**Swivel lifting hook, 11 tonnes**

**Who and why**
- Riggers and crane crews lift loads that turn in the air. A fixed hook passes that turn into the hoist line and twists it.
- They need a hook with a safety latch that turns freely under full load.

**Load and safety**
- Working load 11 t (108 kN).
- Proof load twice that, with no lasting change in shape or function. Breaking load at least five times.
- It bends visibly before it breaks.
- Full turns under working load, with 50 N·m at most.
- End play when new 1.5 mm at most, so that inspectors can gauge wear.

**Fits**
- Hangs from the customer's shackle, link or thimble. These take a bar up to 30 mm thick, and need an opening 75 mm wide and 55 mm high on the centreline.
- Takes slings and rings up to 50 mm thick.

**Latch**
- Shuts unaided; a slack sling cannot push it out.
- Opens with 10 to 30 N at its free end: light enough for a gloved thumb, firm enough not to flap.
- Can be locked shut.

**Size and mass**
- Headroom, from hanging point to sling, 350 mm at most.
- 12 kg at most, so that one person can rig it.

**Environment**
- Outdoors, -20 to 60 °C, rain and grit. Easy to see on site.

**Business**
- 6,000 a year.
- Middle-priced trade equipment: cost matters, after safety.
- Processes and suppliers are open.

---

**Turning under eleven tonnes**

Three loads govern: 108 kN in work, 216 kN at proof and 540 kN at breaking. The swivel has to turn at the first and survive the others, so I start there.

The simplest swivel is a greased bronze washer under a nut. With friction of 0.1 and a mean radius of 22.5 mm, 108 kN needs 243 N·m to turn, and the brief allows 50. A rolling bearing it must be. It turns slowly and seldom, so its static rating decides. A stock ball thrust bearing of about 30 x 60 mm is rated at about 65 kN, well short. The cylindrical roller bearing 89306, 30 x 60 x 18 mm, has 197 kN, 1.8 times the working load. At a friction of about 0.005 it should turn with 12 N·m.

The bore of 30 mm suits the shank. For the hook I choose 42CrMo4, quenched and tempered to about 41 HRC, with a tensile strength near 1,280 MPa. Behind its thread the shank needs a relief, which leaves 26.8 mm, or 566 mm². At 540 kN that is 954 MPa. The next smaller bearing bore, 25 mm, would leave about 22 mm after a similar relief, and 1,420 MPa. That breaks.

**Holding the shank inside a closed loop**

The top is a closed loop, the bail, with a bored boss at its foot. The hook's shank comes up through the boss and the bearing, and something has to hold it above. Split rings in a groove would be short and need no thread. But a groove 3 mm deep has a shoulder of only 253 mm², which 540 kN would load to 2,100 MPa. So I use an M30 x 2 nut.

The nut is 40 mm high. Its lower 17.4 mm is a hollow skirt that drops over the bearing like a bell and ends 0.6 mm above the boss. Rain runs off it, and there is no cup to fill. Water would have to climb about 5 mm through a greased gap 0.25 mm wide to reach the rollers. The price is thread: 22 mm is engaged, 0.74 diameters, where I like 0.8. The shear area is about π x 30 x 22 x 0.7 = 1,450 mm², so 540 kN gives 370 MPa, against roughly 550 for the nut's steel. That holds with nearly half as much again in hand, though the load hangs on this thread alone.

A 6 mm spring pin through nut and shank stops the nut from unscrewing; the thread carries the load. The pin's hole also fixes the end play. The nut is run down on a setting sleeve 55.1 mm high (boss 36.5, bearing 18, play 0.6), and both parts are drilled and reamed together. They stay a pair.

The boss is bored 30.2 mm for a 29.8 mm shank. Over the 34.5 mm of plain bore, that play lets the hook tilt 0.7 degrees.

**The loop's bar**

The customer's fittings limit the bar to 30 mm. I take 28.5, which leaves room for paint and forging tolerance. Treated as a ring of 56 mm mean radius, the crown sees 0.318 x 108 kN x 56 mm / 2,273 mm³ = 850 MPa in bending, compressive on the inside, where curvature raises it to about 1,040. With a yield of about 1,170 MPa that holds a steady working load, but at proof load the crown would yield locally. Even a full 30 mm bar would not avoid this. So the crown must grow deeper, outward in the loop's plane, by the same sums to more than 40 mm. That passes the 30 mm limit in this one direction, so the depth has to be worked out for proof and breaking load and checked against the customer's fittings, and it adds mass. As drawn, the opening is 83.5 mm wide, and 61.9 mm high above the shank's end, which also lets the nut in from the side.

**The curve that carries the sling**

The bottom of the bowl lies on the shank's axis, so the loaded hook hangs plumb and the rollers share the load. The back then stands off that axis and is bent. There its section is 61 mm deep and 53 mm thick: 108 kN x 59 mm / 19,400 mm³, plus 43 MPa of tension, makes about 370 MPa for a straight bar. Curvature raises this on the inside, so the section is pear-shaped, thickest toward the bowl. I estimate 440 MPa there.

A hook cut from thick plate needs no die. But its grain runs straight across the curve, its edges need rounding for slings, and the round shank still has to be turned. At 6,000 a year, drop forging wins for hook and bail. It asks for one flat parting in the hook's plane, 7 degrees of draft and round corners. The hook's shank is then turned and threaded and the holes drilled before hardening. The bail's boss is faced, bored and milled through the window, and its bearing seat is ground after hardening. The nut is turned from bar sold at about 30 HRC, so no quench disturbs its thread. All three are powder coated orange, with the working faces masked.

**A latch that stays out of the way**

A latch that falls shut by its own weight fails when the hook lies on its side, so mine has a spring. It is a channel pressed from 3.04 mm mild steel strip and zinc plated, pivoting on an M6 screw through a lug on the hook. A progressive die suits the volume. Its forked nose straddles a 9 mm fin and stops under the bulb of the tip, so a slack sling pushing outward only seats it harder. A 4 mm cotter through the fin blocks the inward swing after a few millimetres.

Opened 65.8 degrees, the channel straddles a 17 mm rib and its flanges sink into recesses on both sides of the throat. That leaves 60 mm between latch and tip. The recesses cost strength: at their foot I estimate 555 MPa at working load.

The spring is one stainless wire of 1.9 mm, with a coil of 4.6 turns on each side of the lug. With 3.6 turns the coils would together give about 0.71 N·m per radian. A preload of 50 degrees would be 0.62 N·m, or 7.3 N at the nose, 85 mm out. That is under the 10 N asked for. Reaching 10 N would take 69 degrees of preload, and the open latch would then load the wire to 1,240 MPa, where I allow 1,190. The extra turn lowers the rate to 0.56 N·m per radian. A preload of 95 degrees is then 0.92 N·m, which gives 10.8 N shut and 1,160 MPa open, both so near their limits that force and set are to be tested. To make room for it the latch's ears stand 44 mm apart, and the pivot screw is 60 mm long, to reach through the lock nut's nylon. In mid-stroke notch, screw and latch pinch the coils. With 3.6 turns and the lower preload I estimate up to 1,390 MPa there, and the higher preload adds about 160. That makes 1,550 MPa against a yield near 1,450, so the wire may take a set and the force may fall below 10 N. So the notch or the coils must change until the pinched wire stays below its yield, by a proper sum first and then by test.

**What goes in when**

The greased bearing goes through the window onto the boss, and the shank up through both. The hook's own nut follows through the window, with sealing compound on its thread, and is run down until the holes line up. Then come the spring pin and the proof load. Last, the spring is set astride the lug, the latch goes over it, and the screw and a nylon-insert lock nut close the pivot, leaving the latch free.

**Against the brief**

- Working load: met by estimate for a steady load; the highest stress is about 1,040 MPa, inside the bail's crown, against a yield of about 1,170. Fatigue from repeated lifts isn't shown: it has to be worked out for crown, recess foot and thread, and tested.
- Proof load: missed at the bail's crown as drawn; the rest to be tested on every hook. The recess foot comes to 1,110 MPa against a yield of about 1,170, too close for an estimate, so its stress must be worked out more closely. The bail's crown comes to about 2,080 and must grow deeper. The bearing is loaded 10% over its static rating, so smooth turning must be checked afterwards.
- Breaking load: the shank and thread pass on paper. The recess foot would see 2,775 MPa if it stayed elastic, over twice its tensile strength, so hook and bail must yield and share the load. Whether they can is to be calculated beyond yield, and their sections enlarged if not. The bearing sees 2.7 times its static rating. All this is then to be tested, as is bending visibly before breaking.
- Turning torque: 12 N·m estimated, to be tested.
- End play: met, 0.6 mm, and under 1 mm with tolerances.
- Bar, opening: met as drawn, 28.5 mm; 83.5 x 61.9 mm. The deeper crown passes 30 mm in the loop's plane and is still to be checked against the customer's fittings.
- Slings of 50 mm: met, 60 mm clear at the latch and, as drawn, about 53 mm past the spring's coils.
- Latch force: to be tested once the pinch is cured. By estimate it is 10.8 N at the start of the stroke and about 18 N when open, but a set in the pinched wire may bring the first below 10 N.
- Latch shuts unaided: to be tested. The pinched wire may take a set, and more of one with dry, rough contacts.
- Slack sling: met by the stop under the tip. The latch carries no rated load and would fold at an estimated 3 kN.
- Locking shut: met, with a cotter, which is not supplied.
- Headroom: met, 310 mm.
- Mass: met by estimate, about 10.3 kg as drawn, which leaves the crown about 1.7 kg to grow.
- Rain and grit: to be tested. There is no rubber seal, and no nipple for fresh grease.
- Cold: toughness at -20 °C is to be tested.
- Heat: met; grease and nylon stand about 120 °C, against 60.
- Visibility: met, orange.
- Cost: not costed.

The model that follows still has the round crown. That holds up its release, and so does the pinch in the latch spring: the crown carries the load, and the latch keeps the sling in.

design.py (build123d, millimetres) builds the pieces and their assembly, and ends with product, the parts list, where each made piece names the folder of its shop programs. Its other words: bodies: what moves as one, the first standing still; joins: how the copies of a body hold; joints: a tree, each at 0 in the pose drawn; flexible: thin and springy; stops: copies that meet at the end of a range; springs: their two ends; order: each copy with the way it comes from, and how far; show: about six seconds of the product at work; stands: false if it is held, hung or bolted down; mounted: what a wall, door or bench holds; carries: the load of its use; yearly: how many are made in a year; spec: the ratings, loads, sizes and flows of such a product; tolerances: datums, sizes and fits that matter, by piece.

FILE: design.py
"""Swivel lifting hook, 11 t, with thrust bearing and spring latch."""
from functools import cache
from math import acos, atan2, cos, degrees, pi, radians, sin

from build123d import *


RATING = 108000  # N, the working load limit
DRAFT, EDGE = 7, 0.5

# Bail
BAIL_Z, BAIL_H, BAIL_SPAN, BAR_D = 229, 168.5, 112, 28.5
KNEE_Z, KNEE_R, FOOT_X, BLEND_R = 37, 20, 27, 5
BOSS_D, BOSS_H, BOSS_FOOT_D, SHOULDER_Z = 80, 36.5, 61, 27
BORE_D, BORE_CHAMFER, BOSS_STOCK = 30.2, 2, 4
SEAT_Z = BAIL_Z + BOSS_H

# Cylindrical roller thrust bearing 89306, to ISO 104; static rating 197 kN, where a ball bearing of this size has 65. Its grease is left out
BEARING_BORE, BEARING_D, BEARING_H, BEARING_CHAMFER = 30, 60, 18, 1
WASHER_H, LOWER_WASHER_BORE = 6.25, 32

# Shank nut
NUT_D, NUT_H, SKIRT_D, SKIRT_H, STEP_H, STEP_R = 56.5, 40, 64.5, 21.5, 3, 2
SKIRT_GAP, END_PLAY = 0.6, 0.6
THREAD_D, PITCH, THREAD_CHAMFER = 30, 2, 1.5  # ISO metric fine thread M30 x 2, 6H/6e
PIN_D, PIN_BORE, PIN_L, PIN_H = 6, 3.6, 55, 31.5  # spring pin ISO 8752; 6.4 across when free, drawn as squeezed into its hole
NUT_Z = SEAT_Z + SKIRT_GAP
RECESS_D, RECESS_H = BEARING_D + 0.5, BEARING_H - SKIRT_GAP  # takes the bearing 89306

# Hook. Its sections: inner edge x, z; outer edge x, z; thickness; from 0 (oval) to 1 (pear-shaped)
NECK = [
    (23.5, 222, -23.5, 222, 47, 0),
    (23, 200, -25.5, 204, 47, 0),
    (16.5, 177, -37, 189, 46, 0.2),
    (4, 157, -56.5, 173, 47, 0.4),
    (-12, 138, -75.5, 152.5, 49.5, 0.65),
    (-24.5, 117, -86.5, 128, 52, 0.75),
]
BOWL_Z, BOWL_DEPTH, BOWL_REACH = 99, 40, (28.5, 48)  # the bowl reaches so far from the axis toward the back and toward the tip
BOWL = [  # angle; thickness; from oval to pear-shaped
    (180, 53, 0.8), (200, 54, 0.9), (220, 55, 1), (240, 55, 1), (260, 52, 0.9), (280, 48, 0.7), (300, 43.5, 0.45), (320, 40.5, 0.35), (340, 38.5, 0.35),
]
BACK, BACK_RADII = (5, 100), (94.5, 100)
TIP = [
    (50.5, 103, 97.5, 86, 36, 0.35),
    (61, 111.5, 98.5, 99, 33, 0.35),
    (72.5, 118, 100, 110.5, 30.5, 0.25),
    (81, 124.5, 102, 121.5, 30, 0.15),
    (82.5, 135, 103.5, 132, 31, 0),
]
BULB, BULB_RADII, BULB_LEAN = (92.5, 0, 133.5), (12.5, 18, 14.5), 10
COLLAR_Z, COLLAR_H, COLLAR_D, COLLAR_FACE_D, COLLAR_ROOT_D = BAIL_Z - END_PLAY, 14, 55, 51, 42
SHANK_D, SHANK_TOP, ROOT_R = BEARING_BORE - 0.2, NUT_Z + NUT_H + 1, 2.5  # the shank guides the bearing's cage
THREAD_Z, RELIEF_W, RELIEF_R = NUT_Z + RECESS_H, 8, 6
PIVOT, LUG_R, LUG_ANGLES, LUG_FLANK, LUG_HOLE = (38, 201.5), 9, (-105, 65), 26, 6.3
RIB_ROOT, RIB_FOOT, RIB_T = [(0, 200), (-42, 132)], (-28, 116), 17
RECESS = [(-12.5, 133.5), (-20, 139), (-17, 152.5), (-4, 168.5), (10, 184.5), (16, 197), (24, 208), (45, 195), (25, 145), (2, 134)]
RECESS_Y, RECESS_FLARE = 30, 8
NOTCH, NOTCH_R = (30.5, 177.5), 8
FIN, FIN_T = [(51, 99), (63.5, 127.5), (84, 142), (94, 128), (80, 96)], 9
COTTER, COTTER_D = (71.5, 125), 4.5  # a 4 mm cotter here locks the latch shut

# Latch
SHEET, BEND_R, TAPER = 3.04, 2, 7  # 11 gauge strip
LATCH_LEAN, LATCH_SWING = 22.6, 65.8
EAR_GAP, EAR_R, EAR_HOLE, EAR_FLANK, HEEL_R = 44, 11.5, 6.6, 26, 40
KINK_X, WEB_X, WEB_Z = 14, 17.5, 8
FORK_X, FORK_W, FORK_MOUTH, NOSE_X, NOSE_L, NOSE_R = 69, 10.5, 13.5, 85, 4, 30
SCREW_D, SCREW_L, SCREW_THREAD, HEAD_AF, HEAD_H, SLOT = 6, 60, 18, 10, 4, 1.6  # M6
NYLOC_H, NYLOC_HEX_H = 7, 5.2  # ISO 10511 M6

# Latch spring
WIRE_D, COIL_D, COIL_PITCH, COIL_Y, WIRE_BEND_R = 1.9, 29.5, 2.25, 9.5, 3
COIL, COIL_END, FULL_TURNS, BRIDGE_ANGLE = (38, 195.5), -40, 4, 167
STUB_L, LEG_X, LEG_Y, LEG_PRESS = 8, 60, 9.5, 0.3
PRELOAD = 95  # degrees by which the free legs stand further open

LATCH = Pos(PIVOT[0], 0, PIVOT[1]) * Rot(0, 90 - LATCH_LEAN, 0)
SPRING = Pos(COIL[0], 0, COIL[1])
BEND_Z = WEB_Z - BEND_R
BEND_AXIS = Pos(KINK_X, EAR_GAP / 2 - BEND_R, BEND_Z) * Rot(0, 0, -TAPER)


def hook_section(xi, zi, xo, zo, thickness, pear):
    """A section of the hook; the pear is thickest toward the bowl, where the stress is highest."""
    inner, outer = Vector(xi, 0, zi), Vector(xo, 0, zo)
    square, wedge, ridge = 0.06 * pear, 0.37 * pear, 0.02 * pear
    points = []
    for k in range(16):
        t = pi * k / 8
        along = (cos(t) - square * cos(3 * t)) / (1 - square) * (1 - ridge if k % 8 else 1)  # the parting stands a little proud, for draft
        across = (sin(t) + square * sin(3 * t)) * (1 - wedge * cos(t))
        points.append((inner + outer) / 2 + (outer - inner) / 2 * along + Vector(0, thickness / 2 * across, 0))
    return Face(Wire(Edge.make_spline(points, periodic=True, parameters=list(range(17)))))


def bowl_section(angle, thickness, pear):
    """Inside, two quarter ellipses meet on the shank's axis, where the sling settles; outside, the bowl is one ellipse."""
    c, s = cos(radians(angle)), sin(radians(angle))
    return (BOWL_REACH[c > 0] * c, BOWL_Z + BOWL_DEPTH * s, BACK[0] + BACK_RADII[0] * c, BACK[1] + BACK_RADII[1] * s, thickness, pear)


def recess_outline(y, flare):
    """The rim of the side recess at y; it opens outward, for draft."""
    corners = [Vector(x, y, z) for x, z in RECESS]
    ways = [(b - a).normalized() for a, b in zip(corners[-1:] + corners, corners[1:] + corners[:1])]
    points = [corner + way.cross(Vector(0, flare, 0)) for corner, way in zip(corners, ways)]
    return Face(Wire(Edge.make_spline(points, periodic=True)))


def web(outline, thickness, radius):
    """A forged web on the parting plane, with draft and round edges."""
    with BuildPart() as plate:
        extrude(outline, amount=thickness / 2, both=True, taper=DRAFT)
        fillet([edge for face in faces().filter_by(Axis.Y) for edge in face.edges()], radius)
    return plate.part


@cache
def hook_body():
    """The hook below its shank, as forged."""
    with BuildSketch(Plane.XZ) as collar:
        with BuildLine():
            bead = ThreePointArc((-COLLAR_FACE_D / 2, COLLAR_Z), (-COLLAR_D / 2, COLLAR_Z - COLLAR_H / 3), (-COLLAR_ROOT_D / 2, COLLAR_Z - COLLAR_H))
            Polyline(bead @ 1, (0, COLLAR_Z - COLLAR_H), (0, COLLAR_Z), bead @ 0)
        make_face()
    with BuildSketch(Plane.XZ) as rib:
        with BuildLine():
            lug = CenterArc(PIVOT, LUG_R, LUG_ANGLES[0], LUG_ANGLES[1] - LUG_ANGLES[0])
            Polyline(lug @ 1, lug @ 1 + lug % 1 * LUG_FLANK, *RIB_ROOT, RIB_FOOT, lug @ 0)
        make_face()
        fillet(vertices().sort_by_distance(lug @ 0)[0], 5)
    with BuildSketch(Plane.XZ) as notch:
        with Locations(NOTCH):
            Circle(NOTCH_R)
    with BuildSketch(Plane.XZ) as fin:
        Polygon(*FIN, align=None)
        fillet(vertices().sort_by_distance(FIN[1])[0], 40)
    bulb = Pos(BULB) * Rot(0, BULB_LEAN, 0) * scale(Solid.make_sphere(1), BULB_RADII)
    with BuildPart() as hook:
        loft([hook_section(*station) for station in [*NECK, *(bowl_section(*row) for row in BOWL), *TIP]])
        revolve(collar.sketch, Axis.Z)
        fillet(edges(Select.NEW), 6)
        add(bulb)
        fillet(edges(Select.NEW), 15)
        # The side recesses take the flanges of the open latch, which straddles the rib
        loft([recess_outline(-RECESS_Y, RECESS_FLARE), recess_outline(0, 0), recess_outline(RECESS_Y, RECESS_FLARE)], mode=Mode.SUBTRACT)
        fillet(edges(Select.NEW), 3)
        add(web(rib.sketch, RIB_T, 5))
        fillet(edges(Select.NEW), 5)
        # The notch keeps the spring from sliding down the throat
        extrude(notch.sketch, amount=RIB_T / 2, both=True, taper=-DRAFT, mode=Mode.SUBTRACT)
        fillet(edges(Select.NEW), 2)
        # The fin guides the latch's fork
        add(web(fin.sketch, FIN_T, 3))
        fillet(edges(Select.NEW), 2)
    return hook.part


def make_hook():
    body, shank, r = hook_body(), SHANK_D / 2, THREAD_D / 2
    with BuildPart() as hook:
        add(body)
        with BuildSketch(Plane.XZ):
            with BuildLine():
                root = RadiusArc((shank + ROOT_R, COLLAR_Z), (shank, COLLAR_Z + ROOT_R), ROOT_R)
                relief = RadiusArc((shank, THREAD_Z - RELIEF_W), (r, THREAD_Z), RELIEF_R)
                Line(root @ 1, relief @ 0)
                Polyline(relief @ 1, (r, SHANK_TOP - THREAD_CHAMFER), (r - THREAD_CHAMFER, SHANK_TOP), (0, SHANK_TOP), (0, COLLAR_Z), root @ 0)
            make_face()
        revolve(axis=Axis.Z)
        for x, z, d in ((*PIVOT, LUG_HOLE), (*COTTER, COTTER_D), (0, NUT_Z + PIN_H, PIN_D)):
            with Locations((x, 0, z)):
                Cylinder(d / 2, THREAD_D + 2, rotation=(90, 0, 0), mode=Mode.SUBTRACT)
    return hook.part


@cache
def bail_body():
    """Arch and boss, with stock above and below the boss. The origin is the middle of the finished underside."""
    x, crown, top = BAIL_SPAN / 2, BAIL_H - BAR_D / 2, BOSS_H + BOSS_STOCK
    leg_end = (FOOT_X - (x - FOOT_X) / 2.5, -KNEE_Z / 2.5)
    cone_end = (BOSS_FOOT_D / 2 - (BOSS_D - BOSS_FOOT_D) / 2 * BOSS_STOCK / SHOULDER_Z, -BOSS_STOCK)
    with BuildPart() as bail:
        with BuildLine(Plane.XZ) as path:
            FilletPolyline(leg_end, (x, KNEE_Z), (x, crown - x), radius=KNEE_R)
            mirror(about=Plane.YZ)
            CenterArc((0, crown - x), x, 0, 180)
        arch = path.wire()
        with BuildSketch(Plane(arch @ 0, x_dir=(arch % 0).cross(Vector(0, 1, 0)), z_dir=arch % 0)):
            Circle(BAR_D / 2)
        sweep(path=arch)
        split(bisect_by=Plane.XY.offset(-BOSS_STOCK))
        with BuildSketch(Plane.XZ):
            Polygon((0, -BOSS_STOCK), cone_end, (BOSS_D / 2, SHOULDER_Z), (0, top - 1), align=None)
            fillet(vertices().sort_by(Axis.X)[-1], BLEND_R)
        revolve(axis=Axis.Z)
        fillet(edges(Select.NEW), BLEND_R)
        with Locations((0, 0, SHOULDER_Z)):
            Cylinder(SKIRT_D / 2, top - SHOULDER_Z, rotation=(0, 0, 90), align=(Align.CENTER, Align.CENTER, Align.MIN))
        fillet(edges(Select.NEW), STEP_R)
    return bail.part


def make_bail():
    body, top = bail_body(), BOSS_H + BOSS_STOCK + 1
    with BuildPart() as bail:
        add(body)
        split(bisect_by=Plane.XY)
        with BuildSketch(Plane.XZ):  # the bore and the bearing's flat seat
            Polygon((0, 0), (BORE_D / 2 + BORE_CHAMFER, 0), (BORE_D / 2, BORE_CHAMFER), (BORE_D / 2, BOSS_H),
                    (SKIRT_D / 2 + EDGE, BOSS_H), (SKIRT_D / 2 + EDGE, top), (0, top), align=None)
        revolve(axis=Axis.Z, mode=Mode.SUBTRACT)
    return bail.part


def make_shank_nut():
    """Its skirt centres the bearing and covers it like a bell, closely round the lower washer, against rain and grit. The origin is the middle of the skirt's rim."""
    with BuildPart() as nut:
        with BuildSketch(Plane.XZ):
            Polygon((RECESS_D / 2, 0), (SKIRT_D / 2, 0), (SKIRT_D / 2, SKIRT_H), (NUT_D / 2, SKIRT_H + STEP_H), (NUT_D / 2, NUT_H),
                    (THREAD_D / 2, NUT_H), (THREAD_D / 2, RECESS_H), (RECESS_D / 2, RECESS_H), align=None)
            fillet(vertices().filter_by_position(Axis.Y, SKIRT_H, SKIRT_H + STEP_H), STEP_R)
            chamfer(vertices().group_by(Axis.Y)[0] + vertices().group_by(Axis.Y)[-1], EDGE)
        revolve(axis=Axis.Z)
        with Locations((0, 0, PIN_H)):
            Cylinder(PIN_D / 2, SKIRT_D, rotation=(90, 0, 0), mode=Mode.SUBTRACT)
    return nut.part


def bearing_washer(bore):
    """Its back lies on z = 0."""
    with BuildPart() as washer:
        with BuildSketch():
            Circle(BEARING_D / 2)
            Circle(bore / 2, mode=Mode.SUBTRACT)
        extrude(amount=WASHER_H)
        chamfer(edges().group_by(Axis.Z)[0], BEARING_CHAMFER)
    return washer.part


def make_bearing_lower():
    """The lower washer, and the cage with its rollers as a plain ring"""
    washer = bearing_washer(LOWER_WASHER_BORE)
    with BuildPart() as lower:
        add(washer)
        with BuildSketch(Plane.XY.offset(WASHER_H)):
            Circle(BEARING_D / 2 - EDGE)
            Circle(BEARING_BORE / 2, mode=Mode.SUBTRACT)
        extrude(amount=BEARING_H - 2 * WASHER_H)
    return lower.part


def make_bearing_upper():
    return bearing_washer(BEARING_BORE)


def latch_side():
    """Ear and flange in one plane, up to where the bend into the web begins. The origin is the pivot."""
    flank = Vector(1, 0).rotate(Axis.Z, EAR_FLANK)
    heel, nose = (EAR_R / flank.Y, 0), NOSE_X - NOSE_L
    with BuildSketch() as side:
        with BuildLine():
            ear = CenterArc((0, 0), EAR_R, 90 - EAR_FLANK, 180 + 2 * EAR_FLANK)
            toe = JernArc((nose - (NOSE_R**2 - (NOSE_R - BEND_Z) ** 2) ** 0.5, 0), (1, 0), NOSE_R, degrees(acos(1 - BEND_Z / NOSE_R)))
            Polyline(ear @ 1, heel, toe @ 0)
            Polyline(toe @ 1, (heel[0] - BEND_Z * flank.X / flank.Y, BEND_Z), ear @ 0)
        make_face()
        fillet(vertices().sort_by_distance(heel)[0], HEEL_R)
        Circle(EAR_HOLE / 2, mode=Mode.SUBTRACT)
    return side.sketch


def latch_web():
    """Half of the latch's back, with the fork that straddles the fin."""
    root, tip = ((BEND_AXIS * Pos(x - KINK_X, 0)).position for x in (WEB_X, NOSE_X))
    with BuildSketch() as back:
        Polygon((root.X, 0), (FORK_X, 0), (FORK_X, FORK_W / 2), (tip.X, FORK_MOUTH / 2), (tip.X, tip.Y), (root.X, root.Y), align=None)
        fillet(vertices().sort_by_distance((FORK_X, FORK_W / 2))[0], BEND_R)
    return back.sketch


def make_latch():
    """A tapered channel with parallel ears: x runs from the pivot to the nose, z outward."""
    start, end = WEB_X - KINK_X, NOSE_X - KINK_X
    kink = Axis(BEND_AXIS.position, (0, 0, -1))
    side, back = Plane.XZ.offset(-EAR_GAP / 2) * latch_side(), Pos(0, 0, WEB_Z) * latch_web()
    with BuildPart() as bend:
        with BuildSketch(Plane.XY):
            with Locations((start, BEND_R)):
                Rectangle(end - start, SHEET, align=Align.MIN)
        revolve(axis=Axis.X, revolution_arc=90)
        # The nose is cut on a slant across the bend
        sector = Face.revolve(Edge.make_line((end - NOSE_L, 0, -BEND_R / 2), (end - NOSE_L, 0, -2 * SHEET)), 90, Axis.X)
        add(Solid.extrude_linear_with_rotation(sector, (end - NOSE_L, 0, 0), (NOSE_L, 0, 0), 90), mode=Mode.SUBTRACT)
    flange, ear = extrude(side, SHEET, dir=(0, 1, 0)).split(Plane.YZ.offset(KINK_X), Keep.BOTH)
    with BuildPart() as latch:
        add([ear, flange.rotate(kink, TAPER)])
        revolve(ear.faces().sort_by(Axis.X)[-1], kink, TAPER)
        add(BEND_AXIS * bend.part)
        extrude(back, SHEET, dir=(0, 0, 1))
        mirror(about=Plane.XZ)
    return latch.part


def spring_path():
    """The wire from the middle of the bridge, round one coil, to the tip of its leg. The origin lies between the coils."""
    bridge = Vector(NOTCH[0] - COIL[0], 0, NOTCH[1] - COIL[1]) + Vector(NOTCH_R - WIRE_D / 2, 0).rotate(Axis.Y, -BRIDGE_ANGLE)
    first = degrees(atan2(bridge.Z, bridge.X) - acos(COIL_D / 2 / bridge.length))
    turns = FULL_TURNS + (first - COIL_END) % 360 / 360
    coil = Edge.make_helix(COIL_PITCH, turns * COIL_PITCH, COIL_D / 2).moved(Pos(0, COIL_Y) * Rot(-90, 0, 0) * Rot(0, 0, -first))
    knee = coil @ 1 + Vector(sin(radians(COIL_END)), 0, -cos(radians(COIL_END))) * STUB_L
    tip = (SPRING.inverse() * LATCH * Pos(LEG_X, LEG_Y, WEB_Z - WIRE_D / 2 + LEG_PRESS)).position
    tail = FilletPolyline(bridge, bridge + Vector(0, COIL_Y, 0), coil @ 0, radius=WIRE_BEND_R)
    leg = FilletPolyline(coil @ 1, knee, tip, radius=WIRE_BEND_R)
    return Wire([*tail.edges(), *(coil.trim(k / 10, (k + 1) / 10) for k in range(10)), *leg.edges()])


def make_latch_spring():
    path = spring_path()
    with BuildPart() as spring:
        with BuildSketch(path ^ 0):
            Circle(WIRE_D / 2)
        sweep(path=path)
        mirror(about=Plane.XZ)
    return spring.part


def make_lock_pin():
    with BuildPart() as pin:
        Cylinder(PIN_D / 2, PIN_L)
        chamfer(edges().filter_by(GeomType.CIRCLE), EDGE)
        Hole(PIN_BORE / 2)
        Box(PIN_D, EDGE, PIN_L, align=(Align.MIN, Align.CENTER, Align.CENTER), mode=Mode.SUBTRACT)
    return pin.part


def hexagon(height):
    """An M6 head or nut, standing on z = 0."""
    with BuildPart() as head:
        with BuildSketch():
            RegularPolygon(HEAD_AF / 2, 6, major_radius=False)
        extrude(amount=height)
        with BuildSketch(Plane.XZ):
            Rectangle(0.6 * HEAD_AF, height, align=Align.MIN)
            chamfer(vertices().group_by(Axis.X)[-1], 0.9)
        revolve(axis=Axis.Z, mode=Mode.INTERSECT)
    return head.part


def make_pivot_screw():
    with BuildPart() as screw:
        Cylinder(SCREW_D / 2, SCREW_L, align=(Align.CENTER, Align.CENTER, Align.MAX))
        chamfer(edges().sort_by(Axis.Z)[0], 0.6)
        add(hexagon(HEAD_H))
        with Locations((0, 0, HEAD_H)):
            Box(2 * HEAD_AF, SLOT, 2 * SLOT, mode=Mode.SUBTRACT)
    return screw.part


def make_lock_nut():
    with BuildPart() as nut:
        add(hexagon(NYLOC_HEX_H))
        Cylinder(0.47 * HEAD_AF, NYLOC_H, align=(Align.CENTER, Align.CENTER, Align.MIN))
        fillet(edges().sort_by(Axis.Z)[-1], 0.7)
        Hole(SCREW_D / 2)
    return nut.part


if __name__ == "__main__":
    assembly = Compound(children=[
        Pos(0, 0, BAIL_Z) * make_bail(),  # Bail-1
        Pos(0, 0, SEAT_Z) * make_bearing_lower(),  # Bearing lower-1
        Pos(0, 0, SEAT_Z + BEARING_H) * Rot(180, 0, 0) * make_bearing_upper(),  # Bearing upper-1
        Location() * make_hook(),  # Hook-1
        Pos(0, 0, NUT_Z) * make_shank_nut(),  # Shank nut-1
        Pos(0, 0, NUT_Z + PIN_H) * Rot(90, 0, 90) * make_lock_pin(),  # Lock pin-1
        SPRING * make_latch_spring(),  # Latch spring-1
        LATCH * make_latch(),  # Latch-1
        LATCH * Pos(0, -EAR_GAP / 2 - SHEET) * Rot(90, 0, -10) * make_pivot_screw(),  # Pivot screw-1
        LATCH * Pos(0, EAR_GAP / 2 + SHEET) * Rot(-90, 0, 0) * make_lock_nut(),  # Lock nut-1
    ])

ORANGE = "#fa7d14 paint"
BEARING = {"bought": f"cylindrical roller thrust bearing 89306, {BEARING_BORE} x {BEARING_D} x {BEARING_H}, C0 197 kN, packed with lithium EP grease",
           "material": "bearing steel 100Cr6", "finish": "steel"}
wire = SPRING * spring_path()
product = {
    "name": "Swivel lifting hook with thrust bearing and spring latch, 11 t",
    "yearly": 6000,
    "pieces": {
        "Bail": {"folder": "bail", "material": "alloy steel 42CrMo4", "finish": ORANGE},
        "Hook": {"folder": "hook", "material": "alloy steel 42CrMo4", "finish": ORANGE,
                 "threads": [{"male": True, "d": THREAD_D, "pitch": PITCH, "from": [0, 0, THREAD_Z], "to": [0, 0, SHANK_TOP]}]},
        "Shank nut": {"folder": "shank_nut", "material": "alloy steel 42CrMo4", "finish": ORANGE,
                      "threads": [{"male": False, "d": THREAD_D, "pitch": PITCH, "from": [0, 0, RECESS_H], "to": [0, 0, NUT_H]}]},
        "Latch": {"folder": "latch", "material": "steel DC01", "finish": "#c8bf78 zinc"},
        "Latch spring": {"folder": "latch_spring", "material": "stainless spring steel 301", "finish": "dark grey steel", "flexible": True},
        "Bearing lower": {**BEARING, "grams": 140},
        "Bearing upper": {**BEARING, "grams": 100},
        # The pin is bought bare and painted over once it is in
        "Lock pin": {"bought": f"slotted spring pin ISO 8752 {PIN_D} x {PIN_L}", "material": "spring steel", "finish": ORANGE, "grams": 8},
        "Pivot screw": {"bought": f"slotted hexagon head screw M{SCREW_D} x {SCREW_L}, class 8.8", "material": "bolt steel 23MnB4", "finish": "zinc steel", "grams": 15,
                        "threads": [{"male": True, "d": SCREW_D, "pitch": 1, "from": [0, 0, SCREW_THREAD - SCREW_L], "to": [0, 0, -SCREW_L]}]},
        "Lock nut": {"bought": f"ISO10511 M{SCREW_D}", "finish": "zinc steel"},
    },

    "bodies": {
        "bail": ["Bail-1", "Bearing lower-1"],
        # The spring is fast to neither body: its bridge slides in the notch, its legs under the latch
        "hook": ["Hook-1", "Shank nut-1", "Lock pin-1", "Bearing upper-1", "Latch spring-1"],
        # The lock nut just touches the ear and holds by its nylon, so the screw may also stand still in the lug
        "latch": ["Latch-1", "Pivot screw-1", "Lock nut-1"],
    },
    # The pin grips by its own spring. Its hole is drilled and reamed through nut and shank together, with the end play set, and the two stay a pair
    "tolerances": {"together": [["Hook", "Shank nut"]]},
    "joins": [["Lock pin-1", "Shank nut-1", "press"], ["Lock pin-1", "Hook-1", "press"]],
    "joints": [
        # Without load the hook can also be lifted by its end play
        {"name": "swivel", "type": "hinge", "on": "bail", "moves": "hook", "at": [0, 0, SEAT_Z], "axis": [0, 0, 1]},
        {"name": "latch", "type": "hinge", "on": "hook", "moves": "latch", "at": list(LATCH.position), "axis": [0, 1, 0], "range": [0, LATCH_SWING]},
    ],
    "stops": [{"joint": "latch", "at": 0, "between": ["Latch-1", "Hook-1"]}, {"joint": "latch", "at": LATCH_SWING, "between": ["Latch-1", "Hook-1"]}],

    "springs": [{"copy": "Latch spring-1", "from": ["hook", list(wire @ 0)], "to": ["latch", list(wire @ 1)]}],
    "order": [
        {"put": ["Bail-1"]},
        {"put": ["Bearing lower-1", "Bearing upper-1"], "path": [[0, 0, 5], [0, -80, 0]]},
        {"put": ["Hook-1"], "from": [0, 0, -1], "travel": 85},
        {"put": ["Shank nut-1"], "path": [[0, 0, NUT_H + 3], [0, -80, 0]]},
        {"put": ["Lock pin-1"], "from": [0, -1, 0], "travel": 65},
        {"put": ["Latch spring-1"], "from": [1, 0, 0], "travel": 40},
        {"put": ["Latch-1"], "path": [[-1.5, 0, 22], [45, 0, 0]]},
        {"put": ["Pivot screw-1"], "from": [0, -1, 0], "travel": SCREW_L + 5},
        {"put": ["Lock nut-1"], "from": [0, 1, 0], "travel": 20},
    ],
    "show": [
        {"move": {"latch": LATCH_SWING}, "seconds": 1.2},
        {"move": {"latch": 0}, "seconds": 0.5},
        {"move": {"swivel": 360}, "seconds": 4},
    ],
    "stands": False,
    "mounted": ["Bail-1"],  # it hangs freely from a shackle or link
    "carries": [{"on": ["Hook-1"], "newtons": RATING}],
    "spec": {"size": [None, None, 397], "grams": 10330, "use": "outdoor", "celsius": [-20, 60],
             "loads": [{"on": "Hook-1", "newtons": RATING, "way": [0, 0, -1], "at": [0, 0, BOWL_Z - BOWL_DEPTH]}]},
}
